**Hand-over after the visit: small pneumatic pick-and-place unit with gripper and rotary indexing table**

The customer supplies handling units to builders of small assembly machines, who bolt them into their own frames. They want a set that moves light parts from a feed track to a six-station table. They expect 300 sets a year and will pay about €4,500 a set.

**Work**
- Parts up to 0.16 kg. Two fingers, 3 mm travel each, 25 N each at 6 bar.
- The arm stands between the track and the table, which lie opposite each other to within a few degrees.
- It must reach at least 115 mm from its middle to either side, and carry the part's middle across within 75 mm of it, to pass inside the builder's nests. The pick-up and set-down levels differ by up to 8 mm. At least 16 mm of lift-off at each.
- 15 parts a minute, repeating within 0.1 mm at the fingers.
- The table carries 80 N. Some builders press on it while it stands still: 3,500 N, 17 mm from its axis. The arm must stand 325 N downwards at its middle, at rest.

**Room**
- Arm no taller than 260 mm, table no taller than 50 mm, the set under 4 kg.
- At least 20 mm between finger mounts and table top, for the builder's fingers and nests.

**Interfaces, already fixed**
- Base plate: M4 clearance holes on a 32 mm square for the arm, with 7 mm locating seats at two opposite corners; M6 threads on a 70 mm square for the table.
- Fingers: two M2.5 screws, 12 mm apart.
- Filtered air, 4 to 8 bar, and 24 V DC. Valves and controller sit in the builder's cabinet. One air connection and one electrical connector for the set.

**Use**
- Dry indoor halls. The builder's fitter sets the end positions and swaps worn modules without realigning the machine.
- When a guard opens, nothing may drop.

---

**1. What the arm has to do**

Two points on opposite sides, each at least 115 mm out, are 230 mm apart or more. A straight slide would need that whole stroke and a longer body. A swing needs only a compact rotary drive, so I swing the arm and add a 65 mm radial feed, which draws the part in on the way.

Air cylinders with fixed ends give two positions each. One vertical slide therefore gives lift-off but no second working level. I use two: a 20 mm upright slide at the head for lift-off, and a 10 mm lift under everything for the level difference. Servo axes would do both, but not at this price.

From the base plate up: lift, air manifold, swivel, adapter, feed slide, upright slide, gripper.

**2. Force at 4 bar, not at 6**

The worst case is the lowest supply pressure. Masses are estimates.

| Axis | Piston | Gives at 4 bar | Needs |
|---|---|---|---|
| Lift | 14 mm | 154 mm² × 0.4 = 62 N before friction | 1.6 kg, 16 N |
| Swivel | two 13 mm racks, 7.2 mm pinion radius | 2 × 133 × 0.4 × 7.2 = 0.76 N m before friction | about 0.4 N m |
| Feed, inward | 6.5 mm, 3 mm rod | 26 × 0.4 = 10.4 N before friction | 0.5 kg to 0.3 m/s in 0.05 s, 3 N |
| Table drive | 14 mm, 15 mm pinion radius | 154 × 0.4 × 15 = 0.92 N m before friction | 8 kg through 60° in 0.3 s, 0.32 N m |

The swivel's need comes from 0.35 kg at 0.13 m plus the feed slide, about 0.007 kg m², brought to 330°/s in 0.1 s. One rack would give 0.38 N m before friction, which is too little. Two also balance the side force on the shaft.

The upright slide decides its own bore. Lifting, it carries 2.7 N and compresses a damper with up to 3 N of return force: 5.7 N. A 5 mm piston on a 3 mm rod gives 12.6 mm² × 0.4 = 5.0 N before seal drag, so it fails. A 6.5 mm piston gives 10.4 N, less 3 N of drag at 0.1 N per millimetre of seal: about 7.5 N. Feed and upright slide then share one piston and one gland.

**3. Guides that keep play away from the fingers**

At 132 mm reach, 0.02 mm of play in a 40 mm bush under the lift would move the fingers 0.07 mm. That is most of the 0.1 mm allowed. The lift column therefore runs on two cages of crossed rollers, preloaded by set screws.

The slides use bought miniature rails, size 7 and size 5, with two carriages each. The feed carriages sit 22.6 mm apart near the table's tail, so that it can run far out. The head's 3.4 N hangs 95 mm ahead of the front one, which carries 3.4 × 117.6 / 22.6 = 18 N against a 0.98 kN rating.

**4. End positions a fitter can set**

Seven hollow screws are the adjustable stops. Each holds its sensor inside, so stop and signal move together. A knurled cap wedges a ferrule round the sensor; slackened, it lets the screw turn without twisting the lead. On the lift and slides a damper lies beside the screw, and one slit block clamps both. A rubber ring ends the lift's upward stroke.

The swivel's stops act at 14 mm radius, so an error there grows 132 / 14 = 9.4 times at the fingers. The rocker is keyed to the shaft and clamped by a nut, and lands on the stop screws.

**5. Air and signals across the swing**

Four air passages run up the 12 mm pinion shaft and feed both slides. Six on the same circle would leave only 0.7 mm between 2.4 mm holes, and two more ring grooves would add 8 mm of height. The gripper's two hoses and the arm's five sensor leads therefore cross in a sleeved loop, tied to a strip on the feed body and a bracket under the manifold.

All twelve air lines end in one coupling, and all twelve sensors in one distributor box.

**6. Gripping**

A 12 mm piston pulls a slotted wedge 6 mm, and each jaw moves 3 mm. Closing gives 51 N at the rod at 6 bar. With these strokes the ideal force is also 51 N a jaw, so half may be lost to friction before it falls below 25 N. At a friction of 0.2 the fingers hold 2 × 25 × 0.2 = 10 N, against a part weighing 1.6 N.

**7. A table that is always held**

Holding the plate by rack pressure alone would leave tooth play in every station. Here a 25 mm piston lifts the pinion 3 mm:
- After 1.3 mm its three pins enter the hub.
- After 2.65 mm the lock pins leave the index ring.

One of the two always holds the plate. Six springs drive two hardened cones home, which takes out the play. Lifting against the springs needs 77 N; the piston gives 337 mm² × 0.4 = 135 N at 4 bar. A narrow link delays the rack on the way out, and a ball valve holds it back until the drive pins have left the hub.

The hub turns in a thin four-point bearing, 6.35 mm high, which keeps the table at 45 mm.

**8. Making 300 sets a year**

Casting tools would be spread over few pieces, and the seats would still need machining. Everything therefore starts as bar, plate, sheet or wire.

- **Housings, manifold, swivel caps, adapter:** 6061-T6, milled and anodised. Air ways are straight drillings, closed by pressed balls or screws, and milled grooves in the swivel caps.
- **Slide bodies and tables, gripper body, jaws, clamp blocks:** 7075-T6, for thin walls and small threads at low moving mass.
- **Racks, pinions, column, track rails, hub, index ring:** 16MnCr5, case-hardened and ground where they run or locate.
- **Rocker and gripper wedge:** 42CrMo4, milled.
- **Slide pistons and glands:** brass, turned. **Rods:** stainless steel, turned or ground.
- **Loop strip and bracket:** 4 mm aluminium sheet, cut flat.
- **Bought:** rails, roller cages, bearings, seals, dampers, sensors, fittings, coupling and distributor.

**9. Assembly and service**

1. Lift: piston, cap, rails, column and cages. Set the preload, then tighten the rails' foot screws.
2. Manifold with its seals and loop bracket.
3. Swivel on the bench. Each rack gets its second seal after being pushed through, so no seal crosses the pinion's opening. Screw the swivel on from below.
4. Lift stop, adapter, feed slide, upright slide, gripper.
5. Table: valve, post, lock piston, rack, pinion, index ring, hub, lock ring, plate, cover.
6. Hoses and leads; then set stops, dampers and throttles.

Twelve ground centring rings locate the joints from lift plate to gripper, so a replaced module returns to its place. Two more of the 7 mm size are packed loose with the set. The builder's fitter lays them in the base plate's seats, and the lift's foot goes down over them: in 4.5 mm holes alone, the M4 screws would let the arm shift 0.25 mm either way. The model is drawn without the base plate, and so without these two.

**10. Check against the brief**

| Target | Verdict |
|---|---|
| 0.16 kg part; 3 mm travel a finger | Travel met: 3 mm a jaw. The part is held with 10 N against 1.6 N, but only if the 25 N below are reached |
| 25 N a finger | To be tested; depends on wedge friction |
| Points on opposite sides, a few degrees for setting | Met: 190° of swing, trimmed at the stops; the rocker then lands off square by the trimmed angle, so wear there is to be tested |
| 115 mm reach, part carried across within 75 mm | Met: 132 mm out, 67 mm in, at the part's middle; the closed jaws' corners sweep 83 mm |
| 8 mm level difference, 16 mm lift-off | Met: 10 and 20 mm |
| 15 parts a minute | To be tested; 2.7 s of motion at full speed plus 14 switching delays of 0.05 s gives 3.4 s, which leaves 0.6 s for ramps and damping |
| 0.1 mm repeat | To be tested; the swivel stop must repeat within 0.01 mm, and the lift's upper end rests on rubber |
| 80 N on the table | Met: even at the plate's rim the nearest balls are loaded as by 80 × 3.9 = 312 N at the centre; bearing rated 4 kN |
| 3,500 N press | Missed by calculation: the nearest balls are loaded as by 3,500 × 2.2 = 7,700 N at the centre, and the bearing is rated 4 kN. It must give way to one with a static axial rating above 7.7 kN, which may cost width or some of the 2.5 mm of height still free under the finger mounts; plate and bearing are then to be tested |
| 325 N on the swivel | Open: the upper bearing, a 6801, has a static rating of about 0.9 kN, of which the usual catalogue rule allows a quarter axially, 230 N. Its maker must allow 325 N at rest, or a stronger one must go in; then to be tested. The lift's air cannot hold this load, so a raised arm sinks to its stop. The controller must therefore park the arm lowered, which the control notes don't say yet; a guard stop can still leave it raised. The customer is still to be asked whether it may then sink up to 10 mm, and the builder's instructions must warn of it. The lift's stop stands 30 mm beside the load, so stop and roller guide are to be worked out and tested too, the guide under 325 × 0.03 = 9.8 N m |
| 260 and 50 mm height | Met: 234 and 45 mm |
| 20 mm under the finger mounts | Met: 22.5 mm at the lowest point |
| Under 4 kg | Met by estimate: 3 to 3.4 kg with coupling and distributor; to be weighed |
| Base plate and finger holes | Hole patterns met; the arm uses three of its four holes, as the fourth lies outside its cut corner. Two rings packed with the set join the plate's locating seats to those in the lift's foot |
| 4 to 8 bar | Forces suffice at 4 bar by calculation, if the feed's M6 dampers push back with less than the 10.4 − 3 = 7.4 N left after seal drag, which their order must specify; 8 bar to be pressure-tested |
| 24 V, one air and one electrical connection | Met: one coupling for twelve lines, one M16 connector for 12 × 10 mA |
| Setting and module exchange | Missed at the lift's upper end, which is fixed, and for a swapped table, which the M6 screws in their 6.6 mm holes let shift 0.3 mm either way; provided for elsewhere. The table's foot has two 9 mm seats for rings, but the base plate has none to match: the customer must be asked to add them, and until then the fitter must realign a new table. A further stop screw must take over from the rubber, with a damper beside it and the "up" sensor inside, as the fixed sensor would miss an end set lower; this will need room beside the lift; exchange accuracy to be tested |
| Nothing drops | To be tested; the control notes call for a bistable gripper valve, fed ahead of the guard's dump valve through a non-return valve, and for pilot check valves to lift and upright slide, all in the builder's cabinet |
| Dry indoor halls | Met by finish: housings anodised, outside steel mostly blackened, plated or stainless; steel left bare, such as the racks, pinions and the swivel's stop screws and knurled caps, needs a film of grease |
| €4,500 | Not costed; a costing at 300 sets a year is due before release; served by air axes, milling without casting tools, shared pistons and glands, and bought guides |

Trade-offs I accept, except the overloaded table bearing, the lift's rubber end and what is still to be worked out:
- **Press load:** at 17 mm offset the near balls carry about 1 + 2 × 17 / 28.6 = 2.2 times the average. The plate is only 2.6 mm thick over the spring seats, and the press stands there, 6 mm inside the hub's bore: its bending is to be worked out, and the plate thickened if it would yield.
- **Lift's upper end:** the rubber ring gives a little more at 8 bar than at 4, so the upper level shifts with the supply pressure.
- **Hose loop:** it bows more than 200 mm out from the swing axis on one side, and the builder must keep that room free.
- **Feed positions:** the feed stops only at its two ends, which the screws trim by a few millimetres. The builder must place track and table to suit.
- **Upright slide:** only 1.8 N in reserve at 4 bar, so the damper is bought with a return force of 3 N at most. The builder's fingers, rail friction and the hoses' pull also draw on this reserve; a weight limit for the fingers is still to be worked out.
- **Feed body:** 0.85 mm of wall between the rail's screw holes and the bore.
- **Lock springs:** estimated fatigue safety of only 1.3.
- **Gripper:** one sensor reports "open"; "shut" is timed.
- **Table position:** the layout shows the table free-standing, 196 mm out. To bring a station on the 63 mm circle under the fingers, the builder must bolt it within about 163 mm, and move the coupling and hose bundle.

The model that follows still has the 4 kN table bearing and no upper stop screw on the lift. I will not release it until a stronger bearing and the screw are in.

design.py (build123d, millimetres) builds the pieces and their assembly, and ends with product, the parts list, where each made piece names the folder of its shop programs. Its other words: bodies: what moves as one, the first standing still; joins: how the copies of a body hold; joints: a tree, each at 0 in the pose drawn; stops: copies that meet at the end of a range; loops: pins that close a linkage; couples: gears, screws, belts and cables; followers: pushed along until they touch; springs: their two ends; cables: drawn only; order: each copy with the way it comes from, and how far; show: about six seconds of the product at work; stands: false if it is held, hung or bolted down; mounted: what a wall, door or bench holds; along: threaded on before the wire is fixed; pushed: stays until it is moved on; carries: the load of its use; yearly: how many are made in a year; spec: the ratings, loads, sizes and flows of such a product; drives: what moves each axis; tools: tool points with their payload. Part 1 of 5:

FILE: design.py
"""Miniature pneumatic pick-and-place unit: lift, swivel, feed slide, upright slide and gripper, with an indexing table."""

import functools
import math
from collections import defaultdict, namedtuple

from build123d import *


# ---------------------------------------------------------------- standards
PITCH = {2: 0.4, 2.5: 0.45, 3: 0.5, 4: 0.7, 5: 0.8}  # metric coarse
CLEAR = {2: 2.3, 2.5: 2.8, 3: 3.4, 4: 4.5, 6: 6.6}  # clearance holes
HEAD = {2: (3.8, 1.5), 2.5: (4.5, 2), 3: (5.5, 2.5), 4: (7, 3), 5: (8.5, 4)}  # ISO 4762: head and key
SINK = {2: 4.1, 2.5: 4.8, 3: 6, 4: 7.5, 6: 11}  # counterbores
CSK = {2: 3.8, 2.5: 5.6, 3: 6.72}  # countersunk heads: ISO 14581 for M2, else ISO 10642
POINT = 140  # angle of the drills
LEAD = 0.3  # lead-in chamfers
RUN = 0.04  # play of a running fit, taken off the shaft
HARD_RUN = 0.06  # the same in a bore that hard anodising closes by 0.025
GROOVE = {1: (0.83, 1.4), 1.5: (1.27, 2)}  # O-ring cord: depth and width of its groove
LIGHT_GROOVE = 0.88  # depth for a 1 mm cord that slides in a small cylinder: 12 % squeeze, 0.1 N of drag a millimetre
BAND_W, BAND_T, BAND_PLAY = 2.5, 1.5, 0.2  # a rack runs on two guide rings, and its steel stays clear of the bore
RING_BIG, RING_SMALL, RING_SEAT, RING_LONG = 7, 5, 1.5, 2.8  # centring rings, h6 in H7 seats
RING_H6 = 0.005
RING_BORE = {RING_BIG: 4.3, RING_SMALL: 3.1}
PORT, PORT_DEEP, PORT_STUD = 5, 4.7, 3.5  # M5 air ports
BLANK_D, BLANK_H = 6.8, 1.5  # head of a blanking screw
PRESS = 0.02  # holes for m6 pins are reamed so much under size
BOND_GAP = 0.03  # or so much over size, for retaining compound
PLUG_FIT = 0.1  # holes for ball plugs are drilled so much under size
CROSS_D = 2 - PLUG_FIT
KEY_FIT = 0.05  # play of a block in its slot

# ---------------------------------------------------------------- stop system
Stop = namedtuple("Stop", "d pitch sensor")
STOP_BIG, STOP_SMALL = Stop(8, 0.75, 4), Stop(6, 0.5, 3)
STOP_SHORT, STOP_LONG = 20, 34
SENSOR_L = {(STOP_BIG, STOP_SHORT): 25, (STOP_BIG, STOP_LONG): 38, (STOP_SMALL, STOP_SHORT): 27}
SENSOR_PITCH = 0.5  # of the M5 sensors in the lift and the table
# A plain sensor slides into its stop screw, and the knurled cap wedges a ferrule round it: slackened, the screw turns without the lead
FERRULE_TIP, FERRULE_SEAT, FERRULE_RIM, FERRULE_OUT = 0.3, 0.9, 1.2, 2.3  # so much wider than the sensor, and so far out of the screw
FERRULE_GRIP = 0.1  # its bore is so much closer than the sensor
SENSOR_BACK, STOP_MOUTH = 0.2, (0.8, 0.6)  # its face lies behind the stop face, in a mouth so much wider and so deep
KNURL_D, KNURL_SKIRT, KNURL_NUT = {8: 11, 6: 8}, 3, 3.8
Damper = namedtuple("Damper", "d pitch long stroke rod")
DAMPER_M5, DAMPER_M6 = Damper(5, 0.5, 38, 4, 1.6), Damper(6, 0.5, 33, 5, 2)
DAMPER_M10, DAMPER_M12 = Damper(10, 1, 42, 6, 3), Damper(12, 1, 38.5, 6, 4)
DAMPER_BACK = 0.5  # a damper's body stays behind the stop
Clamp = namedtuple("Clamp", "thick half start end stop damper damper_at screw screw_at mount_at foot_at foot slit slit_to sink")
CLAMP_BIG = Clamp(11, 6.5, -5.5, 24, STOP_BIG, DAMPER_M6, 12.5, 3, 6.8, 20, 9, 1.5, 1.6, 23, 3)  # both screws at 1 N m
CLAMP_SMALL = Clamp(8, 4.8, -4.3, 17.5, STOP_SMALL, DAMPER_M5, 10, 2.5, 5.2, 14.7, 7.5, 1.5, 1.2, 16.7, 0)  # at 0.55 N m
KEY_DEEP = 1  # slots that locate clamp blocks and strikers

# ---------------------------------------------------------------- cylinder cap of the lift and the table
CYLINDER = 14
CAP_SEAT, CAP_FLANGE, CAP_SPIGOT = 16, 2, 4.4
CLIP_AT, CLIP_GROOVE, CLIP_SLOT = 1.5, 16.8, 1.1  # DIN 472 16 x 1
CAP_AT = CLIP_AT + CLIP_SLOT
CAP_IN = CAP_AT + CAP_FLANGE + CAP_SPIGOT

# ---------------------------------------------------------------- lift
LIFT_W, LIFT_H, LIFT_CORNER, LIFT_STROKE = 45, 57, 16, 10
LIFT_GRID = 32  # holes in the foot
LIFT_AXIS = (5.7, -5.7)
LIFT_ROD, LIFT_LID = 8, 5  # rod, and the wall that it runs through
LIFT_PISTON, LIFT_NECK = 10, 4
BUFFER_BORE, BUFFER_D, BUFFER_T, BUFFER_GAP = 10.5, 13, 1.5, 0.5  # a rubber ring ends the upward stroke, and keeps the piston so far off the lid
LIFT_PISTON_L = LIFT_PISTON + LIFT_NECK + BUFFER_T - BUFFER_GAP
LIFT_FLAT, LIFT_SENSOR_Z, LIFT_SENSOR_IN = 6, 26, 16  # a sensor in the rear left corner sees the column's end pass it
LIFT_PORTS_X, LIFT_PORTS_Z = 1, (51, 17.5)
LIFT_REAR_X, LIFT_REAR_Z = 12.5, (48.5, 17.5)
LIFT_MARKS = ((-7.5, 37.5), (1, 37.5))
GUIDE_OFF, GUIDE_DEEP = 7, 40  # the roller guide lies on the diagonal
TRACK_W, TRACK_AT, TRACK_FLAT, TRACK_BACK, TRACK_SCREW = 11, 12, 3, 5.5, 1.5  # the pocket clocks a rail by its ground flanks and back
TRACK_FIT, TRACK_BEVEL, TRACK_SLACK = 0.03, 4.1, 0.3  # the bevels clear the pocket's round corners; the front rail can back off so far for the cages
TRACK_SCREW_SINK = 11
PRELOAD_Y, PRELOAD_Z = -2.9, (28, 48)  # the set screws push on a bevel, toward the rollers and the middle of the opposite flank
COLUMN_W, COLUMN_T, COLUMN_SCREWS = 16, 8, 3.5
ROLLER, ROLLER_PITCH, ROLLERS, ROLLER_PRELOAD = 3, 4.5, 6, 0.005
CAGE_Z, CAGE_L = 42.5, ROLLER_PITCH * ROLLERS
CAGE_AT = (TRACK_AT - TRACK_FLAT + COLUMN_W / 2) / 2
CAGE_STOP_Z = CAGE_Z - CAGE_L / 2 - LIFT_STROKE / 2 - 0.5  # a pin under each cage keeps it from creeping down
VEE = (ROLLER / 2 - ROLLER_PRELOAD) * math.sqrt(2) - (TRACK_AT - TRACK_FLAT - COLUMN_W / 2) / 2  # depth of a V-track
VEE_RELIEF, VEE_MOUTH = 1, 3.6  # a cone leads the rollers into each track
PLATE_T, PLATE_GAP, PLATE_SLOT = 11, 1, 1.5
PLATE_Z = LIFT_H + PLATE_GAP + LIFT_STROKE
PLATE_SCREWS = ((-16, 0), (16, 0))
LIFT_STOP_Y = -5.5
LIFT_STRIKER = (13.5, -11, 10)  # reach, front, rear
LIFT_STRIKER_SCREW = -5

# ---------------------------------------------------------------- manifold
MANIFOLD_X, MANIFOLD_H = (-52, 40), 21
MANIFOLD_Z = PLATE_Z + PLATE_T
AIR_PITCH, AIR_D = 4, 4  # ring grooves of the rotary feed, and its galleries
AIR_WAYS = ((9.5, 16, 1), (-9.5, 13.5, 2), (15, 8, 3), (-15, 5, 4))  # y and z of each gallery, and the groove that it feeds
AIR_CROSS_X, AIR_HOLE = (0, -3, 0, 0), 1.5
AIR_SEALS = [AIR_PITCH * (k + 0.5) for k in range(5)]  # they lie in the manifold, so that none passes a cross hole
AIR_GROOVE, AIR_COVE = (0.7, 1.2), (4, 0.3)  # deep and wide; a cove, of that diameter and depth, takes the edges off it
MANIFOLD_BLANKS, MANIFOLD_BALL = (-38, -24.5), (-24.5, 5)
SWIVEL_SCREWS = ((-32, 0), (32, 0))

# ---------------------------------------------------------------- swivel
SWIVEL_L, SWIVEL_W, SWIVEL_H, SWIVEL_ANGLE = 80, 40, 30, 190
SWIVEL_Z = MANIFOLD_Z + MANIFOLD_H
LUG_X, LUG_H, LUG_FILLET = (-34, -23), 17, 1.5
STOP_Y, STOP_Z = 14, 39.5
SIDE_GROOVES, SIDE_GROOVE_X, SIDE_GROOVE_W, SIDE_GROOVE_DEEP = (20.7, 14.2), 35.5, 3, 1.2
RACK_D, RACK_Y, RACK_L, RACK_FLAT, RACK_BAND, RACK_SEAL = 13, 11, 54, 20, 22, 25
MODULE, TEETH, BACKLASH = 0.8, 18, 0.06
PINION_R = MODULE * TEETH / 2
RACK_OFF = 5 * math.pi * MODULE
RACK_TRAVEL = math.radians(SWIVEL_ANGLE) * PINION_R
SHAFT_D, SHAFT_BELOW, SHAFT_TOP, SHAFT_ROOM = 12, 19.5, 47.35, 17
SHAFT_PITCH, SHAFT_THREAD, SHAFT_RELIEF = 0.75, 5, 1.2  # M12 x 0.75 on its upper end
NUT_D, NUT_T, NUT_SEAT, NUT_SLOT = 15.6, 3.5, (16, 3.7), (2, 1)  # the nut lies sunk in the rocker
BEARING_D, BEARING_W, BEARING_LAND = 21, 5, 14  # 6801
PASSAGE_AT, PASSAGE_D, PASSAGE_BALL = 2.2, 2, 2.5
PASSAGE_SEAL = (4, 0.65)  # the seat of an O-ring 2 x 1 over each passage, which squeezes it 20 %
KEY_W, KEY_L, KEY_Z, KEY_SEAT = 3, 10, 36.5, 1.8  # DIN 6885 A
GALLERY, GALLERY_D = (-13.1, 5.3), 3.4  # and its twin, half a turn away
CAP_SCREWS = [(y, SWIVEL_H / 2 + z) for y in (-16.7, 16.7) for z in (-11.7, 11.7)]
LEFT_CAP_T, RIGHT_CAP_T, GASKET_T, GASKET_GAP = 12, 6, 0.5, 0.4
CAP_X = SWIVEL_L / 2 + GASKET_GAP
WAY_W, WAY_DEEP = 3, 1.5  # air grooves in the caps
LEFT_WAY, RIGHT_WAY = (GALLERY, (-12, 8.2)), (GALLERY, (8, GALLERY[1]), (10, 9.5))
SWIVEL_PORT, SWIVEL_BALL = (-5.5, 8.3), (-5.5, 16)
FLANGE_D, FLANGE_T, FLANGE_SCREWS = 39, 3.5, ((-15, 0), (15, 0))
ROCKER_Z, ROCKER_TOP, ROCKER_BOSS = 34, 47.5, 14.6
ROCKER_FACE, ROCKER_FAR, ROCKER_FRONT, ROCKER_NECK, ROCKER_REAR = 17, 21, -19.5, 9.5, 13.3
ROCKER_SLOT = (-2, 3, 3)  # from, to, deep
ROCKER_SCREWS, ROCKER_TAIL = ((-12, -14), (12, -14)), (-11, 10)
LOCK_T, LOCK_W, LOCK_H = 5, 39, 14
ADAPTER_X, ADAPTER_T, ADAPTER_NOSE = (-24, 8, 22), 10, 13
ADAPTER_Z = SWIVEL_Z + ROCKER_TOP
ADAPTER_AIR_Z, NOSE_PORTS, TAIL_PORTS = 5.3, 7, 5

# ---------------------------------------------------------------- slides; the head points to -y, the table lies on top
SLIDE_BORE, ROD_D, ROD_THREAD = 6.5, 3, 2  # both slides have the same piston and gland
FEED_ROD_L, UPRIGHT_ROD_L = 77, 35.5  # from the head to the piston
ROD_SPIGOT, ROD_RUN_OUT, ROD_RELIEF = 4, 1.1, 1.2  # the slides' threads run out with no neck; the gripper's has a relief
ROD_WEB, ROD_NUT, ROD_NUT_ROOM, ROD_PLAY = 2.5, 1.6, 6.2, 0.2  # a rod finds its line, and is then held in the head between two nuts
ROD_STUD = (-ROD_WEB - ROD_NUT - 0.7, ROD_NUT + 0.2 + ROD_RUN_OUT)
ROD_COLLAR, ROD_FLATS, ROD_RAMP = (2.7, 1.8), 2, 0.7  # spanner flats on a collar that passes inside the seal, and a ramp behind it
PISTON_L, PISTON_SEAL = 7.5, 5.4
PISTON_SLOT = (1, 0.8, 5)  # for a driver: wide, deep, long
Gland = namedtuple("Gland", "d pitch nose")
GLAND = Gland(9, 0.75, 7)
GLAND_THREAD, GLAND_L = 3.5, 8.4
GLAND_SEALS = (4.9, 7)  # on the rod and in the body
SEAL_MOUTH = 1.2  # a small rod seal goes into its groove from the pressure side, through a bore so much wider than the rod
Guide = namedtuple("Guide", "rail_w rail_h sink_d sink height width long holes deep")
GUIDE_7 = Guide(7, 4.8, 4.2, 2.3, 8, 17, 22.5, ((-6, -4), (-6, 4), (6, -4), (6, 4)), 2.5)
GUIDE_5 = Guide(5, 3.6, 3.6, 0.8, 6, 12, 16, ((-4, 0), (4, 0)), 1.5)
RAIL_PITCH, CARRIAGE_GAP = 15, 1.5
FEED_WEB, UPRIGHT_WEB = 5.5, 4.5  # of the tables, over their channels

FEED_AT = (-13.5, -47.5, ADAPTER_Z + ADAPTER_T)
FEED_W, FEED_L, FEED_H, FEED_SEAT = 21, 125, 20, 19.5
FEED_STROKE, FEED_OUT = 65, 59
FEED_BORE_Z, FEED_BORE_L, FEED_GLAND_SINK = 11.7, 85.5, 2  # the rod's nut goes into the sink
FEED_PORTS = ((12, 11.3), (85, 85))  # thread and orifice
FEED_SCREWS = ((-6.5, 31), (6.5, 64))
FEED_RAIL_L, FEED_RAIL_HOLES = 122, [12 + RAIL_PITCH * k for k in range(8)]  # the first screw stands behind the gland's seat
FEED_TOP = FEED_SEAT + GUIDE_7.height + FEED_WEB
FEED_HEAD, FEED_TABLE_L, FEED_WALL_Z, FEED_CHANNEL, FEED_CORNER = 7, 114, 20.4, GUIDE_7.width + 0.2, 5
FEED_HEAD_Y = -FEED_OUT - 0.5  # the head's inner face
FEED_CARRIAGES = (77, 99.6)  # along the table
FEED_STRIKER = (104, 8, 11.5, 13.5)  # along the table, thick, lower edge, reach
FEED_STOP_Z = 27.5
FEED_STOPS = (FEED_HEAD_Y + FEED_STRIKER[0] - (FEED_STROKE - FEED_OUT), FEED_HEAD_Y + FEED_STRIKER[0] + FEED_STRIKER[1] + FEED_OUT)
STOP_PROUD = 1  # a stop screw stands out of its block
FEED_BLOCKS = (FEED_STOPS[0] - STOP_PROUD - CLAMP_BIG.thick / 2, FEED_STOPS[1] + STOP_PROUD + CLAMP_BIG.thick / 2)
FEED_SIDE_HOLE, FEED_SIDE_BALL, FEED_FRONT_BALL = (16.5, 5.5), (84, 4), (0, 3.5)
TABLE_TIE = (12, FEED_TOP - FEED_WEB / 2)  # y and z of the tie mount on the left side

UPRIGHT_Z = 141
UPRIGHT_W, UPRIGHT_L, UPRIGHT_H, UPRIGHT_STROKE = 18, 67, 11, 20
UPRIGHT_BORE_L = 46
UPRIGHT_PORTS, PORT_WASHER = ((14.5, 13.2), (43.3, 43.8)), 1  # a washer under each throttle keeps its thread short of the bore
UPRIGHT_SCREWS = ((5.5, 22), (-5.5, 46.2))
UPRIGHT_SIDE_HOLES, UPRIGHT_BALL = (27.3, 62), 55
UPRIGHT_CARRIAGES = (11.5, 33.8)
# The carriages' screws stand too close to pass the bore, so the carriages sit on a steel plate that is sunk in the body
SADDLE_W, SADDLE_Y, SADDLE_T, SADDLE_Z, SADDLE_CORNER = 14.6, (6.4, 40), 1.8, 9.7, 1.6
SADDLE_SCREWS = [(side * 5.4, y) for side in (-1, 1) for y in (8.2, 38.2)]
SADDLE_SINK, SADDLE_HEAD = 1.2, 1.1  # low-head screws, from below
UPRIGHT_TOP = SADDLE_Z + SADDLE_T + GUIDE_5.height + UPRIGHT_WEB
UPRIGHT_HEAD, UPRIGHT_TABLE_L, UPRIGHT_WALL_Z, UPRIGHT_CHANNEL, UPRIGHT_CORNER = 9, 65, 12.5, GUIDE_5.width + 0.6, 3
UPRIGHT_HEAD_Y = -2
UPRIGHT_RAIL, UPRIGHT_RAIL_HOLES = (1, 64), [6.5 + RAIL_PITCH * k for k in range(4)]  # along the table
UPRIGHT_TOP_HOLES = (11.5, 46.5)
LABEL = (29, 26, 10, 0.3)  # recess for the type plate: middle, long, wide, deep
UPRIGHT_STRIKER = (50.5, 6, 5, 9)  # along the table, thick, lower edge, reach
UPRIGHT_STOP_Z = 17.5
UPRIGHT_STOPS = (UPRIGHT_HEAD_Y + UPRIGHT_STRIKER[0] - UPRIGHT_STROKE, UPRIGHT_HEAD_Y + UPRIGHT_STRIKER[0] + UPRIGHT_STRIKER[1])
UPRIGHT_BLOCKS = (23.5, 62)

# ---------------------------------------------------------------- gripper; z = 0 is its top
GRIP_W, GRIP_D, GRIP_STEP, GRIP_LEGS, GRIP_H = 20, UPRIGHT_TOP, 13, 26, 28.3
WINDOW_W, WINDOW_Z = 16.4, 19.5
GRIP_BORE, GRIP_BORE_L, GRIP_ROD, GRIP_STROKE, JAW_STROKE = 12, 11.5, 5, 6, 3
GRIP_CAP_D, GRIP_CAP, GRIP_CAP_PRESS = 13, 1.8, 0.04  # pressed in with sealant
GRIP_PISTON, GRIP_BOSS_D, GRIP_BOSS, GRIP_SPIGOT = 3, 9, 0.4, 3.8
GRIP_SEALS = (GRIP_CAP + GRIP_BOSS + GRIP_PISTON / 2, 12.7)  # on the piston and round the rod, below the top
GRIP_SCREWS, GRIP_SCREW_Z = ((5.8, 7.8), (-5.8, -7.8)), 15  # beside the jaws' lugs, where a ball-end key reaches them in the finished gripper
GRIP_PORTS, GRIP_PORTS_Y = ((3.1, 2.4), (10.2, 10.9)), 3.5  # thread and orifice below the top, on the left side
GRIP_SENSOR, GRIP_SENSOR_L, GRIP_SENSOR_SCREW = (-6.5, 8.3), 12, 11  # it stands in the body, over the lug of the open left jaw
GRIP_NOTCH = (3.2, WINDOW_Z - GRIP_SENSOR_L)  # for its lead: wide, deep
GRIP_BALLS, SMALL_BALL = ((-6, -3), (4, -4)), 1.2
SLOT_L, SLOT_W, SLOT_Z = 21, 5.4, 14.2  # the round ends of this pocket guide the wedge, and take its side force into the legs
GUIDE_PIECE, GRIP_ROD_ROOM = (SLOT_L - HARD_RUN, SLOT_W - 0.1, 10), 5.15  # only its seal touches the rod
GUIDE_PIECE_Z = 14.3
PIN_D, PIN_L, JAW_PIN_L, PIN_X, PIN_Z = 2.5, 10, 14, 2.75, 22.2
GUIDE_SHAFT, GUIDE_SHAFT_L, GUIDE_SHAFT_Y, GUIDE_SHAFT_Z = 3, 43, 6.5, 25.8
GUIDE_SCREW_X = 10.6
JAW_GAP, JAW_OUT, JAW_FOOT, JAW_LUG = 0.5, 17.5, 4, 4.5
JAW_PLAY = 0.2
JAW_POCKET = (7, 2)  # the guide piece dips into the feet of the open jaws: long, deep
FINGER_HOLES = ((9, -6), (9, 6))

# ---------------------------------------------------------------- indexing table
TABLE_AT = (25, -194, 0)  # it stands free; in a machine it is bolted down with one station under the gripper
TABLE_W, TABLE_H, TABLE_TOP, TABLE_GRID, STATIONS = 85, 38, 45, 70, 6
DISC_D, DISC_T, DISC_RIM, DISC_CIRCLE, DISC_RECESS, DISC_HOLES = 83, 4.5, 5.2, 63, (52, 0.4), 17
LOW_HEAD = 2.8  # DIN 7984 M4
TABLE_RACK, TABLE_RACK_BOSS = (19.5, 15), 0.7  # x and z of the rack
TABLE_MODULE, TABLE_TEETH = 1, 30
TABLE_PINION_R = TABLE_MODULE * TABLE_TEETH / 2
PIN_PLAY, DRIVE_PLAY = 0.05, 0.2  # dowels and drive pins lie in holes so much larger
STEP = 360 / STATIONS
INDEX_ANGLE = STEP + 0.5  # the pinion goes further than the plate, by the play of its pins
TABLE_TRAVEL = math.radians(INDEX_ANGLE) * TABLE_PINION_R
TABLE_RACK_Y = TABLE_TRAVEL - TABLE_W / 2  # its front end
TABLE_RACK_L = TABLE_W - CAP_IN - TABLE_TRAVEL
TABLE_RACK_FLAT, TABLE_RACK_BANDS, TABLE_RACK_SEALS = (-11.2, 26), (-20.5, 27.7), (-23.8, 30.7)
LOCK_BORE, LOCK_FLOOR, LOCK_LIFT, LOCK_SEAL_Z = 25, 3.8, 3, 6
LOCK_RIM_SEAL_Z = 5.7  # the piston's outer seal runs between the air port and the bore's lead-in
LOCK_BOSS, LOCK_PISTON_TOP, LOCK_AIR_D, LOCK_AIR_Z = (18, 0.4), 10.2, 1.5, 4.5  # the pinion's teeth cover the rack's axis, lowered and lifted
PINION_ROOM, PINION_ROOM_Z, PINION_TOP, PINION_BOSS, PINION_NECK = 33, 10, 19.8, (27, 22.9), 16.4
DRIVE_PINS, DRIVE_PIN, DRIVE_PIN_L, DRIVE_PIN_TOP = 10.9, 3, 6, 24.9
# The post goes in from below: its spigot is fitted in the lock piston's own bore, and four screws draw its foot square against the housing
POST_D, POST_BORE, POST_TOP, PILOT_FIT = 14, 7, 42, 0.02
POST_FOOT, POST_FOOT_T, POST_FOOT_Z, POST_CIRCLE, POST_SCREWS = 44, 2, 2.1, 18.5, (60, 120, 240, 300)
POST_SEAL = (14, 1.5, 0.8)  # groove of the O-ring 27 x 1 over the foot: radius, wide, deep
POST_CLIP, POST_CLIP_SLOT, POST_CLIP_ROOM = (13.4, 16.4, 1.2), 1.3, (17.2, 4.5)  # a snap ring ends the piston's stroke, inside the pinion
POST_CLIP_Z = LOCK_PISTON_TOP + LOCK_LIFT
DECK_Z, DECK_D, INDEX_T, INDEX_BORE = 23, 60, 3, 28  # the index ring's seat is bored with the bearing's, and centres it
LOCK_PINS, LOCK_PIN_Z, LOCK_SHANK = 19.5, 23.5, 5
LOCK_TIP, LOCK_TAPER = 3.5, 1 / 6  # two opposed lock pins seat, each on one cone in both the hub and the index ring
TAPPET_D, TAPPET_L, TAPPET_ROOM = 3, 12, 3.5  # four plain pins between them touch only the valve's stem
INDEX_CIRCLE, INDEX_SCREWS, INDEX_DOWELS, INDEX_DOWEL = 24.5, (75, 135, 225, 285), (255,), 4
RACE_BORE, RACE_D, RACE_W, RACE_Z = 50.8, 63.5, 6.35, 28.2
RACE_TOP = RACE_Z + RACE_W
SNAP_T, SNAP_SLOT, SNAP_DEEP, SNAP_WIDE = 1, 1.1, 0.8, 2.2
RETAINER_BORE, RETAINER_T, RETAINERS = 61, 2.2, 34.8  # a clamp ring on six screws holds the outer ring down
RETAINER_HEEL = (74, 0.5)  # its rim, from that diameter on, stands so much lower, on the housing
TOP_RECESS, TOP_RECESS_Z = 78, RACE_TOP - RETAINER_HEEL[1]
HUB_Z, HUB_FLOOR, HUB_BORE, HUB_SHOULDER, HUB_FLANGE, HUB_FLANGE_Z = 26.2, 31, 46, 54.5, 72, 37
DISC_Z = TABLE_TOP - DISC_T
DISC_DOWEL, DISC_DOWEL_L, DISC_DOWEL_ANGLE = 3, 6, 45  # clocks the plate to the hub
LOCK_RING_Z, LOCK_RING_T, LOCK_SLACK = 31.3, 4, 0.15  # the seated ring stands clear of the pinion's neck
# Each lock spring has 1.26 N/mm: 9.2 N locked and 12.8 N lifted, 560 to 780 MPa, a safety of 1.3 against fatigue
SPRING_D, SPRING_WIRE, SPRING_COILS, SPRING_FREE, SPRING_CIRCLE, SPRING_SEATS = 8, 0.7, 5, 17, 17.5, (3, 1.5)
SPRING_Z = LOCK_RING_Z + LOCK_RING_T - SPRING_SEATS[0]
SPRING_FITTED = DISC_Z + SPRING_SEATS[1] - SPRING_Z
WIPER_D, WIPER_Z, WIPER_T = 20, 40.5, 2
AIR_A, AIR_B = (25.5, 4.8), (-27.5, 15)  # the index port on the rear face, and the gallery of the return air
# Sequence valve: a ball shuts the return air off from the rack until a pin of the lock ring, in its last 1 mm, pushes it off its seat.
# By then the drive pins have left the hub. The rack's exhaust lifts the ball at any time
VALVE_ANGLE, VALVE_IN_Z, VALVE_OUT_Z, VALVE_PLUG = 150, 8.3, 16.5, 2.3
VALVE_BALL, VALVE_SEAT, VALVE_SEAT_Z, VALVE_LIFT = 3.5, 2.5, 13.6, 1
VALVE_BALL_Z = VALVE_SEAT_Z - math.sqrt(VALVE_BALL**2 - VALVE_SEAT**2) / 2 - VALVE_LIFT
STEM_D, STEM_NOSE, STEM_TIP, STEM_Z, STEM_SEAL_Z, STEM_LIFT = 4, 1.2, 2.5, 18.2, 19.9, 1.2  # the index ring ends its lift
BALL_SPRING_D, BALL_SPRING_WIRE, BALL_SPRING_COILS, BALL_SPRING_FREE = 3.4, 0.2, 6, 8
BALL_SPRING_Z = VALVE_PLUG + PORT_STUD
BALL_SPRING_FITTED = VALVE_BALL_Z - math.sqrt(VALVE_BALL**2 - (BALL_SPRING_D - 2 * BALL_SPRING_WIRE) ** 2) / 2 - BALL_SPRING_Z
LOCK_SENSOR, LOCK_SENSOR_L, SENSOR_GAP = (1.7, 10.5), 38, 0.3  # it faces a tooth of the lowered pinion at both ends of the stroke
LOCK_SENSOR_IN = TABLE_W / 2 - TABLE_PINION_R - TABLE_MODULE - SENSOR_GAP
# Over it a second sensor faces the idle teeth, which are cut down, and meets the first whole one when the rack is forward
STEP_SENSOR, IDLE_TEETH, IDLE_Z, IDLE_CUT = (-1.4, 19.5), (85, 143), 13.2, (16.6, 6)  # from and to that angle; radius and width of the cut
HOME_SENSOR_L, HOME_SENSOR_IN = 26, CAP_FLANGE + CAP_SPIGOT - SENSOR_GAP  # a third looks through the cylinder's cap at the rack, when that is home
TABLE_SIDE_HOLES, TABLE_SIDE_BALL, TABLE_PLUG_Y = ((-25, 19), (25, 19)), (-9, 29), 22
TABLE_LEFT_BALLS = ((-14, 12), (-2, 28))
TABLE_POCKETS = ((((-32.5, -21), (-32.5, 21)), 15, 8), (((-17, -29.5), (5, -29.5)), 10, 12), (((-5, 32), (12, 32)), 15, 6))  # in the underside: path, wide, deep
COVER_T, COVER_Z, COVER_RIGHT, COVER_TAPER, COVER_CORNER = 15, (0.5, 31.5), 34, (12.5, 7.5), 1.5
COVER_SCREWS = [(x, z) for x in (-25, 29.3) for z in (4.5, 27.5)]
COVER_DEEP_SCREWS, COVER_SET_SCREW = ((-11, 24.5), (-11, 7.5)), (2, 26)
COVER_RECESS = (13.5, 14, 0.8)  # long, wide, deep
COVER_WAY_X = 11.1
FACE_SEAL = 1.15  # depth of a seat for a 1.5 mm O-ring

# ---------------------------------------------------------------- fittings
THIN_HOSE, THICK_HOSE, LEAD_D = 3, 4, 2
BANJO_D, BANJO_H, BANJO_AXIS, BANJO_REACH = 10, 11.5, 7, 14.5
ELBOW_AXIS, ELBOW_REACH, MINI_H, COLLAR_T = 10, 7, 7.5, 1.2
LOW_ELBOW_AXIS, LOW_ELBOW_REACH = 4, 9
PLUG_SEAL = 1  # DIN 7603 A, under the table's screw plug
NEEDLE_D, NEEDLE_AT, NEEDLE_IN, NEEDLE_OUT = 6, 11, 6, 8  # the screw of the table's throttle
TIE_D, TIE_W, TIE_T, TIE_FLOOR, TIE_MOUNT = 8, 2.5, 1, 2.1, (12, 7, 4.2)
TIE_AXIS = TIE_FLOOR + TIE_T + 0.1 + TIE_D / 2
BUNDLE_D, WRAP_T, WRAP_W, WRAP_PITCH, WRAP_TURNS = 12.4, 0.7, 8.5, 11, 8
TAPE_AT, TAPE_TURN, TAPE_T, TAPE_BEND, TAPE_ANGLE = (-72, 4, 32), 27, 0.6, 24, 60  # the tape follows the hoses' bend down to the bench
WRAP_LINE = ((-56, -22, 7.5), (-40, -122, 11.6))
# The arm's bundle is tied at both ends of its loop, pointing outward and outside the swivel's dampers: to a strip on the feed body's tail,
# and to a bracket under the manifold that reaches round the hoses
SHEET_T, SHEET_CORNER = 4, 2
OUTRIGGER_Y, OUTRIGGER_Z, OUTRIGGER_W, OUTRIGGER_SCREWS, OUTRIGGER_TIES = (103, 154), 13, 12, (108, 120), (131, 148.5)
BRACKET_OUTLINE = ((-34, 4), (-51, 4), (-51, 29), (-55, 33), (-79, 33), (-94, 18), (-94, -13), (-116, -13), (-116, 13), (-84, 45), (-46, 45), (-34, 33))
BRACKET_SCREWS, BRACKET_TIES, LEAD_TIE = ((-46.5, 9), (-38.5, 9)), ((-110, -6), (-100, -6)), (-74, 39)
COUPLING_AT, COUPLING_TURN, COUPLING_SIZE, COUPLING_PITCH = (-30, -131), 35, (52, 20, 18), 8.5  # two rows of six push-in ports
COUPLING_HOSES, COUPLING_GRIP = (THIN_HOSE,) * 4 + (THICK_HOSE,) * 2, 10
BOX_AT, BOX_TURN, BOX_SIZE, BOX_PITCH, BOX_FIRST = (-39, 48), 25, (30, 124, 18), (15, 16), 14  # the sensors' distributor, behind the lift
PLUG_D, PLUG_IN, PLUG_OUT = 8, 5, 26  # M8 x 1, three poles, IEC 61076-2-104


# ================================================================ features
Feature = namedtuple("Feature", "kind places d depth more", defaults=(None,))
features = []  # the turned steps, grooves, threads and holes of the piece in hand
UP = (Align.CENTER, Align.CENTER, Align.MIN)


def piece(make):
    """Builds a piece once, and keeps the list of its features with its function."""

    @functools.cache
    @functools.wraps(make)
    def made():
        features.clear()
        part = make()
        made.features = list(features)
        return part

    return made


def facing(way, *points):
    """Places whose z points that way; on a side face their x points up."""
    return [Plane(p, (1, 0, 0) if abs(way[2]) == 1 else (0, 0, 1), way).location for p in points]


def top(z, *spots):
    return facing((0, 0, 1), *[(x, y, z) for x, y in spots])


def bottom(z, *spots):
    return facing((0, 0, -1), *[(x, y, z) for x, y in spots])


def right(x, *spots):
    return facing((1, 0, 0), *[(x, y, z) for y, z in spots])


def left(x, *spots):
    return facing((-1, 0, 0), *[(x, y, z) for y, z in spots])


def rear(y, *spots):
    return facing((0, 1, 0), *[(x, y, z) for x, z in spots])


def front(y, *spots):
    return facing((0, -1, 0), *[(x, y, z) for x, z in spots])


CENTRE = (0, 0)


def polar(radius, angles):
    return [(radius * math.cos(math.radians(a)), radius * math.sin(math.radians(a))) for a in angles]


def around(count, start=0):
    return [start + 360 * k / count for k in range(count)]


def diagonal(along, off=GUIDE_OFF):
    """A point of the lift's roller guide."""
    return ((along - off) / math.sqrt(2), (along + off) / math.sqrt(2))


def twin(spot):
    """The same point of the swivel's section, half a turn away."""
    return (-spot[0], SWIVEL_H - spot[1])


def block(x0, x1, y0, y1, z0, z1, mode=Mode.ADD):
    with Locations(((x0 + x1) / 2, (y0 + y1) / 2, (z0 + z1) / 2)):
        Box(abs(x1 - x0), abs(y1 - y0), abs(z1 - z0), mode=mode)


def outline(corners, plane=Plane.XY):
    """A sketch through corners (u, v) or (u, v, radius)."""
    with BuildSketch() as flat:
        Polygon(*[c[:2] for c in corners], align=None)
        for u, v, radius in (c for c in corners if len(c) == 3):
            fillet(flat.vertices().sort_by_distance((u, v, 0))[0], radius)
    return plane * flat.sketch


def spun(section):
    """The solid of a half section (r, z)."""
    points = [p for k, p in enumerate(section) if math.dist(p, section[k - 1]) > 1e-6]
    return Solid.revolve(Face(Wire.make_polygon([(r, 0, z) for r, z in points])), 360, Axis.Z)


def stepped(steps, start, lead):
    """The outer line (r, z) of steps (diameter, length) or cones (diameter, length, end diameter), with a chamfer on each outside corner."""
    line, z, ends = [], start, [(0, 0), *[(d, cone[0] if cone else d) for d, _, *cone in steps], (0, 0)]
    for k, (_, long, *_) in enumerate(steps, 1):
        (a, b), slope = ends[k], (ends[k][1] - ends[k][0]) / long / 2
        low, high = (min(lead, (d - other) / 2, long / 3) if d > other else 0 for d, other in ((a, ends[k - 1][1]), (b, ends[k + 1][0])))
        line += [(a / 2 - low, z), (a / 2 + slope * low, z + low), (b / 2 - slope * high, z + long - high), (b / 2 - high, z + long)]
        z += long
    return [p for k, p in enumerate(line) if k == 0 or math.dist(p, line[k - 1]) > 1e-6]


def turn(*steps, start=0, lead=LEAD):
    """A turned blank of steps (diameter, length) up the z axis."""
    line = stepped(steps, start, lead)
    add(spun([(0, line[0][1]), *line, (0, line[-1][1])]))
    features.append(Feature("turn", None, 2 * max(r for r, _ in line), line[-1][1] - start, dict(steps=steps, start=start, lead=lead)))


def groove(outer, root, middle, wide):
    low, high = middle - wide / 2, middle + wide / 2
    add(spun([(root / 2, low), (outer / 2 + 1, low), (outer / 2 + 1, high), (root / 2, high)]), mode=Mode.SUBTRACT)
    features.append(Feature("groove", None, root, wide, dict(outer=outer, middle=middle)))


def seal_groove(bore, cord, middle, deep=None):
    """The groove of an O-ring that runs in that bore."""
    groove(bore, bore - 2 * (deep or GROOVE[cord][0]), middle, GROOVE[cord][1])


def band_groove(bore, middle):
    groove(bore, bore - 2 * BAND_T, middle, BAND_W)


def cove(outer, middle, d, deep):
    """A shallow round groove."""
    with Locations((0, 0, middle)):
        Torus(outer / 2 - deep + d / 2, d / 2, mode=Mode.SUBTRACT)
    features.append(Feature("cove", None, outer - 2 * deep, d, dict(middle=middle)))


def thread(d, pitch, tip, end, relief=0, run_out=0):
    """An outside thread from its tip to its end, with a relief or a plain run-out before the shoulder there."""
    way, short = math.copysign(1, end - tip), relief + run_out
    if relief:
        groove(d, d - 1.4 * pitch, end - way * relief / 2, relief)
    features.append(Feature("thread", None, d, abs(end - tip), dict(pitch=pitch, tip=tip, end=end - way * short, relief=short)))


def hole(kind, places, d, depth, section, **more):
    """Cuts a hole of that half section (r, depth) at each place."""
    with Locations(*places):
        add(spun([(r, -z) for r, z in section]), mode=Mode.SUBTRACT)
    features.append(Feature(kind, places, d, depth, more))


def point(d):
    return d / 2 / math.tan(math.radians(POINT / 2))


def drill(places, d, depth, through=False, flat=False):
    hole("drill", places, d, depth, [(0, 0), (d / 2, 0), (d / 2, depth), (0, depth + point(d) * (not flat and not through))], through=through, flat=flat)


def sink(places, d, depth):
    drill(places, d, depth, flat=True)


def cone(places, d):
    hole("countersink", places, d, d / 2, [(0, 0), (d / 2, 0), (0, d / 2)])


def countersink(places, depth, screw=3):
    drill(places, CLEAR[screw], depth, through=True)
    cone(places, CSK[screw])


def counterbore(places, screw, depth, head):
    sink(places, SINK[screw], head)
    drill(places, CLEAR[screw], depth, through=True)


def ream(places, d, depth, through=False, below=0, lead=LEAD):
    """An H7 hole; its mouth lies so far below the face."""
    end = [(0, depth)] if through else [(d / 2 - 0.1, depth), (d / 2 - 0.1, depth + 0.6), (0, depth + 0.6 + point(d - 0.2))]
    hole("ream", places, d, depth, [(0, below), (d / 2 + lead, below), (d / 2, below + lead), (d / 2, depth), *end], through=through, below=below, lead=lead)


def seat(places, d, depth, below=0, lead=LEAD):
    """An H7 seat with a flat floor."""
    hole("seat", places, d, depth, [(0, below), (d / 2 + lead, below), (d / 2, below + lead), (d / 2, depth), (0, depth)], below=below, lead=lead)


def lead_in(places, d, below=0):
    """A chamfer on the far mouth of a bore."""
    hole("lead", places, d, below + 3, [(0, below), (d / 2 + LEAD, below), (d / 2, below + LEAD), (0, below + LEAD)], below=below, lead=LEAD)


def lock_cone(z):
    """The diameter of a seated lock pin at that height."""
    return LOCK_TIP + LOCK_TAPER * (z - LOCK_PIN_Z)


def taper(places, high, low):
    """The seat of a lock pin, right through a plate that lies between those heights."""
    d, small = lock_cone(high), lock_cone(low)
    hole("taper", places, d, high - low, [(0, 0), (d / 2 + LEAD, 0), (lock_cone(high - LEAD) / 2, LEAD), (small / 2, high - low), (0, high - low)], small=small, lead=LEAD)


def recess(places, bore, d, depth, wide):
    """A groove inside a bore, from that depth on."""
    hole("recess", places, d, depth, [(0, depth), (d / 2, depth), (d / 2, depth + wide), (0, depth + wide)], bore=bore, wide=wide)


def tap(places, d, depth, pitch=None, through=False, drilled=None, flat=False):
    pitch = pitch or PITCH[d]
    core = round(d - pitch, 2)
    drilled = depth if through else drilled or round(depth + 2 * pitch, 2)
    end = [(0, depth)] if through else [(core / 2, depth), (core / 2, drilled), (0, drilled + point(core) * (not flat))]
    hole("tap", places, d, depth, [(0, 0), (d / 2, 0), (d / 2, depth), *end], pitch=pitch, through=through, drilled=drilled, flat=flat)


def port(places, below=0):
    tap(places, PORT, below + PORT_DEEP, drilled=below + PORT_DEEP + 1.2, flat=True)


def ring_seat(places, d):
    seat(places, d, RING_SEAT, lead=0.2)


def ball_seat(places):
    """The seat of a pressed ball."""
    drill(places, CROSS_D, 2.6)


def cap_seat(places):
    seat(places, CAP_SEAT, CAP_AT + CAP_FLANGE)
    recess(places, CAP_SEAT, CLIP_GROOVE, CLIP_AT, CLIP_SLOT)


def cylinder(places, long, sunk=0):
    """The bore of a slide, and the gland's thread and seat; the gland tightens in the bore's lead-in."""
    core, lead = sunk + GLAND_THREAD + 3 * GLAND.pitch + 0.05, min(LEAD, (GLAND.nose - SLIDE_BORE) / 2)
    floor = sunk + GLAND_L - lead - LEAD + (GLAND.nose - RUN - SLIDE_BORE) / 2
    tap(places, GLAND.d, sunk + GLAND_THREAD + 1.5 * GLAND.pitch, GLAND.pitch, drilled=core, flat=True)
    seat(places, GLAND.nose, floor, below=core)
    ream(places, SLIDE_BORE, long, below=floor, lead=lead)


def rod_seal_groove(places, rod, middle):
    """Half open toward the face, which is the pressure side."""
    wide = GROOVE[1][1]
    sink(places, rod + SEAL_MOUTH, middle + wide / 2)
    recess(places, rod + SEAL_MOUTH, rod + 2 * LIGHT_GROOVE, middle - wide / 2, wide)


def cut_teeth(module, teeth, low, high):
    """The gaps of an involute wheel of 20 degrees, with a tooth on +x."""
    pitch_r = module * teeth / 2
    base, root, rim = pitch_r * math.cos(math.radians(20)), pitch_r - 1.25 * module, pitch_r + 1.25 * module
    involute = lambda r: math.tan(math.acos(base / r)) - math.acos(base / r)
    half = lambda r: math.degrees((math.pi * module + BACKLASH) / 4 / pitch_r - involute(pitch_r) + involute(r))
    radii = [base + (rim - base) * k / 4 for k in range(5)]
    with BuildSketch(Plane.XY.offset(low)) as gaps:
        with BuildSketch(mode=Mode.PRIVATE) as gap:
            with BuildLine():
                for side in (-1, 1):
                    Line(*[polar(r, [side * half(base)])[0] for r in (root, base)])
                    Spline(*[polar(r, [side * half(r)])[0] for r in radii])
                ThreePointArc(*polar(root, [-half(base), 0, half(base)]))
                Line(*polar(rim, [-half(rim), half(rim)]))
            make_face()
        with PolarLocations(0, teeth, start_angle=180 / teeth):
            add(gap.sketch)
    extrude(gaps.sketch, high - low, mode=Mode.SUBTRACT)


def cut_rack(module, line, flat, gaps):
    """A flat at the tips and the gaps of a rack along z, whose pitch line lies at x = line."""
    block(line + module, line + 10, -10, 10, *flat, Mode.SUBTRACT)
    half = lambda rise: (math.pi * module + BACKLASH) / 4 + rise * math.tan(math.radians(20))
    with BuildSketch(Plane.XZ) as cutter:
        with Locations(*[(line, z) for z in gaps]):
            Polygon(*[(rise, side * half(rise)) for rise, side in ((-1.25 * module, -1), (module, -1), (module, 1), (-1.25 * module, 1))], align=None)
    extrude(cutter.sketch, 10, both=True, mode=Mode.SUBTRACT)


def cut_way(plane, path, wide, deep):
    """A groove with round ends along a path, into the face that the plane lies on."""
    with BuildSketch(plane) as way:
        for (u0, v0), (u1, v1) in zip(path, path[1:]):
            with Locations(((u0 + u1) / 2, (v0 + v1) / 2)):
                SlotCenterToCenter(math.hypot(u1 - u0, v1 - v0), wide, rotation=math.degrees(math.atan2(v1 - v0, u1 - u0)))
    extrude(way.sketch, deep, both=True, mode=Mode.SUBTRACT)


# ================================================================ pieces of all modules
def centring_ring(d):
    with BuildPart() as ring:
        turn((d - RING_H6, RING_LONG), lead=0.2)
        drill(top(RING_LONG, CENTRE), RING_BORE[d], RING_LONG, through=True)
    return ring.part


@piece
def make_big_ring():
    return centring_ring(RING_BIG)


@piece
def make_small_ring():
    return centring_ring(RING_SMALL)


def stop_screw(size, long):
    """Hollow, with its ring-shaped stop face on z = 0; no steel lies before the sensor."""
    with BuildPart() as screw:
        turn((size.d, long), start=-long, lead=0.6 * size.pitch)
        thread(size.d, size.pitch, 0, -long)
        sink(top(0, CENTRE), size.sensor + STOP_MOUTH[0], STOP_MOUTH[1])
        drill(top(0, CENTRE), size.sensor + 0.1, long, through=True)
        cone(bottom(-long, CENTRE), size.sensor + FERRULE_SEAT)
    return screw.part


@piece
def make_long_stop_screw():
    return stop_screw(STOP_BIG, STOP_LONG)


@piece
def make_feed_stop_screw():
    return stop_screw(STOP_BIG, STOP_SHORT)


@piece
def make_upright_stop_screw():
    return stop_screw(STOP_SMALL, STOP_SHORT)


def knurled_cap(size):
    """A union nut on the stop screw, whose end lies on z = 0; its floor presses the ferrule."""
    with BuildPart() as cap:
        turn((KNURL_D[size.d], KNURL_SKIRT + KNURL_NUT), start=-KNURL_NUT)
        tap(top(KNURL_SKIRT, CENTRE), size.d, KNURL_SKIRT + 1.5 * size.pitch, size.pitch, drilled=KNURL_SKIRT + FERRULE_OUT, flat=True)
        drill(top(KNURL_SKIRT, CENTRE), size.sensor + 0.2, KNURL_SKIRT + KNURL_NUT, through=True)
    return cap.part


@piece
def make_big_knurled_cap():
    return knurled_cap(STOP_BIG)


@piece
def make_small_knurled_cap():
    return knurled_cap(STOP_SMALL)


def clamp_block(c):
    """The slit runs on to a thin hinge, so two screws cross it: the damper lies between them, and the stop screw (on the z axis) beside the first."""
    with BuildPart() as clamp:
        block(c.start, c.end, -c.half, c.half, -c.thick / 2, c.thick / 2)
        chamfer(clamp.edges().filter_by(Axis.Z).group_by(Axis.X)[0], c.half / 4)
        block(c.foot_at, c.end, -c.half - c.foot, -c.half, -c.thick / 2, c.thick / 2)
        tap(top(c.thick / 2, CENTRE), c.stop[0], c.thick, c.stop[1], through=True)
        tap(top(c.thick / 2, (c.damper_at, 0)), c.damper.d, c.thick, c.damper.pitch, through=True)
        if c.sink:
            sink(rear(c.half, (c.screw_at, 0), (c.mount_at, 0)), SINK[c.screw], c.sink)
        drill(rear(c.half, (c.screw_at, 0)), CLEAR[c.screw], c.half, flat=True)
        tap(rear(c.half, (c.screw_at, 0)), c.screw, 2 * c.half, through=True)
        for ends in (rear(c.half, (c.mount_at, 0)), front(-c.half - c.foot, (c.mount_at, 0))):
            drill(ends, CLEAR[c.screw], c.half + c.foot)
        block(c.start, c.slit_to, -c.slit / 2, c.slit / 2, -c.thick / 2, c.thick / 2, Mode.SUBTRACT)
    return clamp.part


@piece
def make_big_clamp_block():
    return clamp_block(CLAMP_BIG)


@piece
def make_small_clamp_block():
    return clamp_block(CLAMP_SMALL)


def cap_blank():
    turn((CAP_SEAT - 0.1, CAP_FLANGE), (CYLINDER - 0.05, CAP_SPIGOT))
    seal_groove(CYLINDER, 1.5, CAP_FLANGE + CAP_SPIGOT / 2)


@piece
def make_cylinder_cap():
    with BuildPart() as cap:
        cap_blank()
    return cap.part


@piece
def make_sensor_cap():
    with BuildPart() as cap:
        cap_blank()
        tap(bottom(0, CENTRE), 5, CAP_FLANGE + CAP_SPIGOT, SENSOR_PITCH, through=True)
    return cap.part


# ================================================================ lift
LIFT_CLAMP_X = LIFT_W / 2 - KEY_DEEP + CLAMP_BIG.half + CLAMP_BIG.foot
LIFT_CLAMP_Z = LIFT_H - CLAMP_BIG.thick / 2
TRACK_SCREWS = [diagonal(side * (TRACK_AT + TRACK_SCREW)) for side in (-1, 1)]
CAGE_STOPS = [diagonal(side * CAGE_AT) for side in (-1, 1)]
TRACK_END = TRACK_AT + TRACK_BACK
GUIDE_POCKET = [(*diagonal(along, GUIDE_OFF + side * TRACK_W / 2), TRACK_BEVEL)
                for along, side in ((-TRACK_END - TRACK_SLACK, -1), (TRACK_END, -1), (TRACK_END, 1), (-TRACK_END - TRACK_SLACK, 1))]
PRELOAD_SPOTS = [(PRELOAD_Y, z) for z in PRELOAD_Z]
PRELOAD_X = diagonal(-TRACK_END, GUIDE_OFF + (TRACK_W - TRACK_FIT) / 2 - TRACK_BEVEL)[0]
COLUMN_SPOTS = [diagonal(side * COLUMN_SCREWS) for side in (-1, 1)]
COLUMN_L = GUIDE_DEEP + PLATE_SLOT
LIFT_OUTLINE = [(x * LIFT_W / 2 + dx, y * LIFT_W / 2 + dy) for x, y, dx, dy in
                ((-1, -1, 0, 0), (1, -1, -LIFT_CORNER, 0), (1, -1, 0, LIFT_CORNER), (1, 1, 0, 0), (-1, 1, LIFT_FLAT, 0), (-1, 1, 0, -LIFT_FLAT))]
LIFT_FLAT_AT = (LIFT_W - LIFT_FLAT) / math.sqrt(2)

LIFT_SENSOR = facing((-1, 1, 0), (*diagonal(0, LIFT_FLAT_AT), LIFT_SENSOR_Z))


@piece
def make_lift_body():
    w, g = LIFT_W / 2, LIFT_GRID / 2
    with BuildPart() as body:
        extrude(outline(LIFT_OUTLINE), LIFT_H)
        extrude(outline(GUIDE_POCKET, Plane.XY.offset(LIFT_H)), -GUIDE_DEEP, mode=Mode.SUBTRACT)
        block(w - KEY_DEEP, w, -w, w, LIFT_H - CLAMP_BIG.thick, LIFT_H, Mode.SUBTRACT)  # ledge for the clamp block
        ream(bottom(0, LIFT_AXIS), LIFT_ROD, LIFT_H, through=True, below=LIFT_H - LIFT_LID)
        recess(top(LIFT_H, LIFT_AXIS), LIFT_ROD, LIFT_ROD + 2 * GROOVE[1.5][0], (LIFT_LID - GROOVE[1.5][1]) / 2, GROOVE[1.5][1])
        cap_seat(bottom(0, LIFT_AXIS))
        seat(bottom(0, LIFT_AXIS), CYLINDER, LIFT_H - LIFT_LID, below=CAP_AT + CAP_FLANGE)
        recess(bottom(0, LIFT_AXIS), CYLINDER, CYLINDER + 1, LIFT_PORTS_Z[1] - 2, 4)  # the seal passes the lower ports uncut
        counterbore(bottom(0, *TRACK_SCREWS), 3, LIFT_H - GUIDE_DEEP, TRACK_SCREW_SINK)
        ream(bottom(0, *CAGE_STOPS), PIN_D - PRESS, LIFT_H - GUIDE_DEEP, through=True, lead=0.1)
        ring_seat(bottom(0, (-g, -g), (g, g)), RING_BIG)
        tap(bottom(0, (-g, -g), (g, g), (-g, g)), 4, 10)  # M4, which passes the centring rings
        ports = [(LIFT_PORTS_X, z) for z in LIFT_PORTS_Z]  # the second pair of ports, blanked
        sink(front(-w, *ports), BLANK_D + 0.4, 2.5)
        port(front(-w, *ports), below=2.5)
        drill(front(-w, *ports), 2, w + LIFT_AXIS[1] - 2)
        tap(front(-w, *LIFT_MARKS), 3, 5.2)
        ports = [(LIFT_REAR_X, z) for z in LIFT_REAR_Z]
        port(rear(w, *ports))
        drill(rear(w, *ports), 2.5, w - LIFT_AXIS[1])
        tap(left(-w, *PRELOAD_SPOTS), 3, w + PRELOAD_X + 0.3, through=True)
        tap(right(w - KEY_DEEP, (LIFT_STOP_Y + CLAMP_BIG.mount_at, LIFT_CLAMP_Z)), 3, 5.5)
        tap(LIFT_SENSOR, 5, LIFT_FLAT_AT - GUIDE_OFF - TRACK_W / 2, SENSOR_PITCH, through=True)
    return body.part


@piece
def make_lift_plate():
    w = LIFT_W / 2
    with BuildPart() as plate:
        block(-w, w, -w, w, 0, PLATE_T)
        cut_way(Plane.XY, [diagonal(-COLUMN_W / 2 - 0.5), diagonal(COLUMN_W / 2 + 0.5)], COLUMN_T + KEY_FIT, PLATE_SLOT)
        block(w - KEY_DEEP, w, LIFT_STRIKER[1] - KEY_FIT, LIFT_STRIKER[2] + KEY_FIT, 0, PLATE_T, Mode.SUBTRACT)
        counterbore(top(PLATE_T, *COLUMN_SPOTS), 3, PLATE_T - PLATE_SLOT, 4.5)
        counterbore(top(PLATE_T, LIFT_AXIS), 4, PLATE_T, 5)
        ring_seat(top(PLATE_T, *PLATE_SCREWS), RING_BIG)
        tap(top(PLATE_T, *PLATE_SCREWS), 4, PLATE_T, through=True)
        tap(right(w - KEY_DEEP, (LIFT_STRIKER_SCREW, PLATE_T / 2)), 4, 8)
    return plate.part


def cut_vee(x, way, long):
    """A track for crossed rollers along z, in the face at x that looks that way."""
    extrude(outline([(x - way * VEE, 0), (x + way, -way * (VEE + 1)), (x + way, way * (VEE + 1))]), long, mode=Mode.SUBTRACT)
    cut_way(Plane.XY, [(x - way * VEE, 0), (x, 0)], VEE_RELIEF, long)  # run-out for the wheel
    cone(top(long, (x, 0)), VEE_MOUTH)


@piece
def make_lift_column():
    with BuildPart() as column:
        Box(COLUMN_W, COLUMN_T, COLUMN_L, align=UP)
        for side in (-1, 1):
            cut_vee(side * COLUMN_W / 2, side, COLUMN_L)
        tap(top(COLUMN_L, (-COLUMN_SCREWS, 0), (COLUMN_SCREWS, 0)), 3, 6)
    return column.part


@piece
def make_track_rail():
    w = (TRACK_W - TRACK_FIT) / 2
    with BuildPart() as rail:
        block(-TRACK_BACK, TRACK_FLAT, -w, w, 0, GUIDE_DEEP)
        chamfer(rail.edges().filter_by(Axis.Z).group_by(Axis.X)[0], TRACK_BEVEL)
        cut_vee(TRACK_FLAT, 1, GUIDE_DEEP)
        tap(bottom(0, (-TRACK_SCREW, 0)), 3, 5)
    return rail.part


@piece
def make_lift_piston():
    with BuildPart() as piston:
        turn((CYLINDER - 2 * RUN, LIFT_PISTON), (BUFFER_D, LIFT_NECK), (BUFFER_BORE, BUFFER_T - BUFFER_GAP))
        seal_groove(CYLINDER, 1.5, LIFT_PISTON / 2)
        tap(top(LIFT_PISTON_L, CENTRE), 5, 9.5)
    return piston.part


@piece
def make_lift_buffer():
    with BuildPart() as buffer:
        Cylinder(BUFFER_D / 2, BUFFER_T, align=UP)
        drill(top(BUFFER_T, CENTRE), BUFFER_BORE - 0.2, BUFFER_T, through=True)  # stretched over the piston's boss
    return buffer.part


@piece
def make_lift_rod():
    long, spigot = PLATE_Z - LIFT_H + LIFT_LID + BUFFER_GAP, 8
    with BuildPart() as rod:
        turn((5, spigot), (LIFT_ROD - RUN, long), start=-spigot, lead=0.5)
        thread(5, PITCH[5], -spigot, 0, relief=1.5)
        tap(top(long, CENTRE), 4, 7.5)
    return rod.part


@piece
def make_lift_striker():
    reach, y0, y1 = LIFT_STRIKER
    with BuildPart() as striker:
        block(0, reach, y0, y1, 0, PLATE_T)
        counterbore(right(reach, (LIFT_STRIKER_SCREW, PLATE_T / 2)), 4, reach, 4)
    return striker.part


# ================================================================ swivel
AIR_CROSS = [(x, y, MANIFOLD_H - AIR_PITCH * k) for x, (y, _, k) in zip(AIR_CROSS_X, AIR_WAYS)]
PASSAGES = [(x * PASSAGE_AT, y * PASSAGE_AT) for x, y in ((1, -1), (1, 1), (-1, -1), (-1, 1))]
RACK_AXES = [(side * RACK_Y, SWIVEL_H / 2) for side in (-1, 1)]
STOP_SPOTS = [(side * STOP_Y, STOP_Z) for side in (-1, 1)]
FEED_FEET = [(FEED_AT[0] + x, FEED_AT[1] + y) for x, y in FEED_SCREWS]
ADAPTER_BALLS = [(side * PASSAGE_AT, ADAPTER_AIR_Z) for side in (-1, 1)]
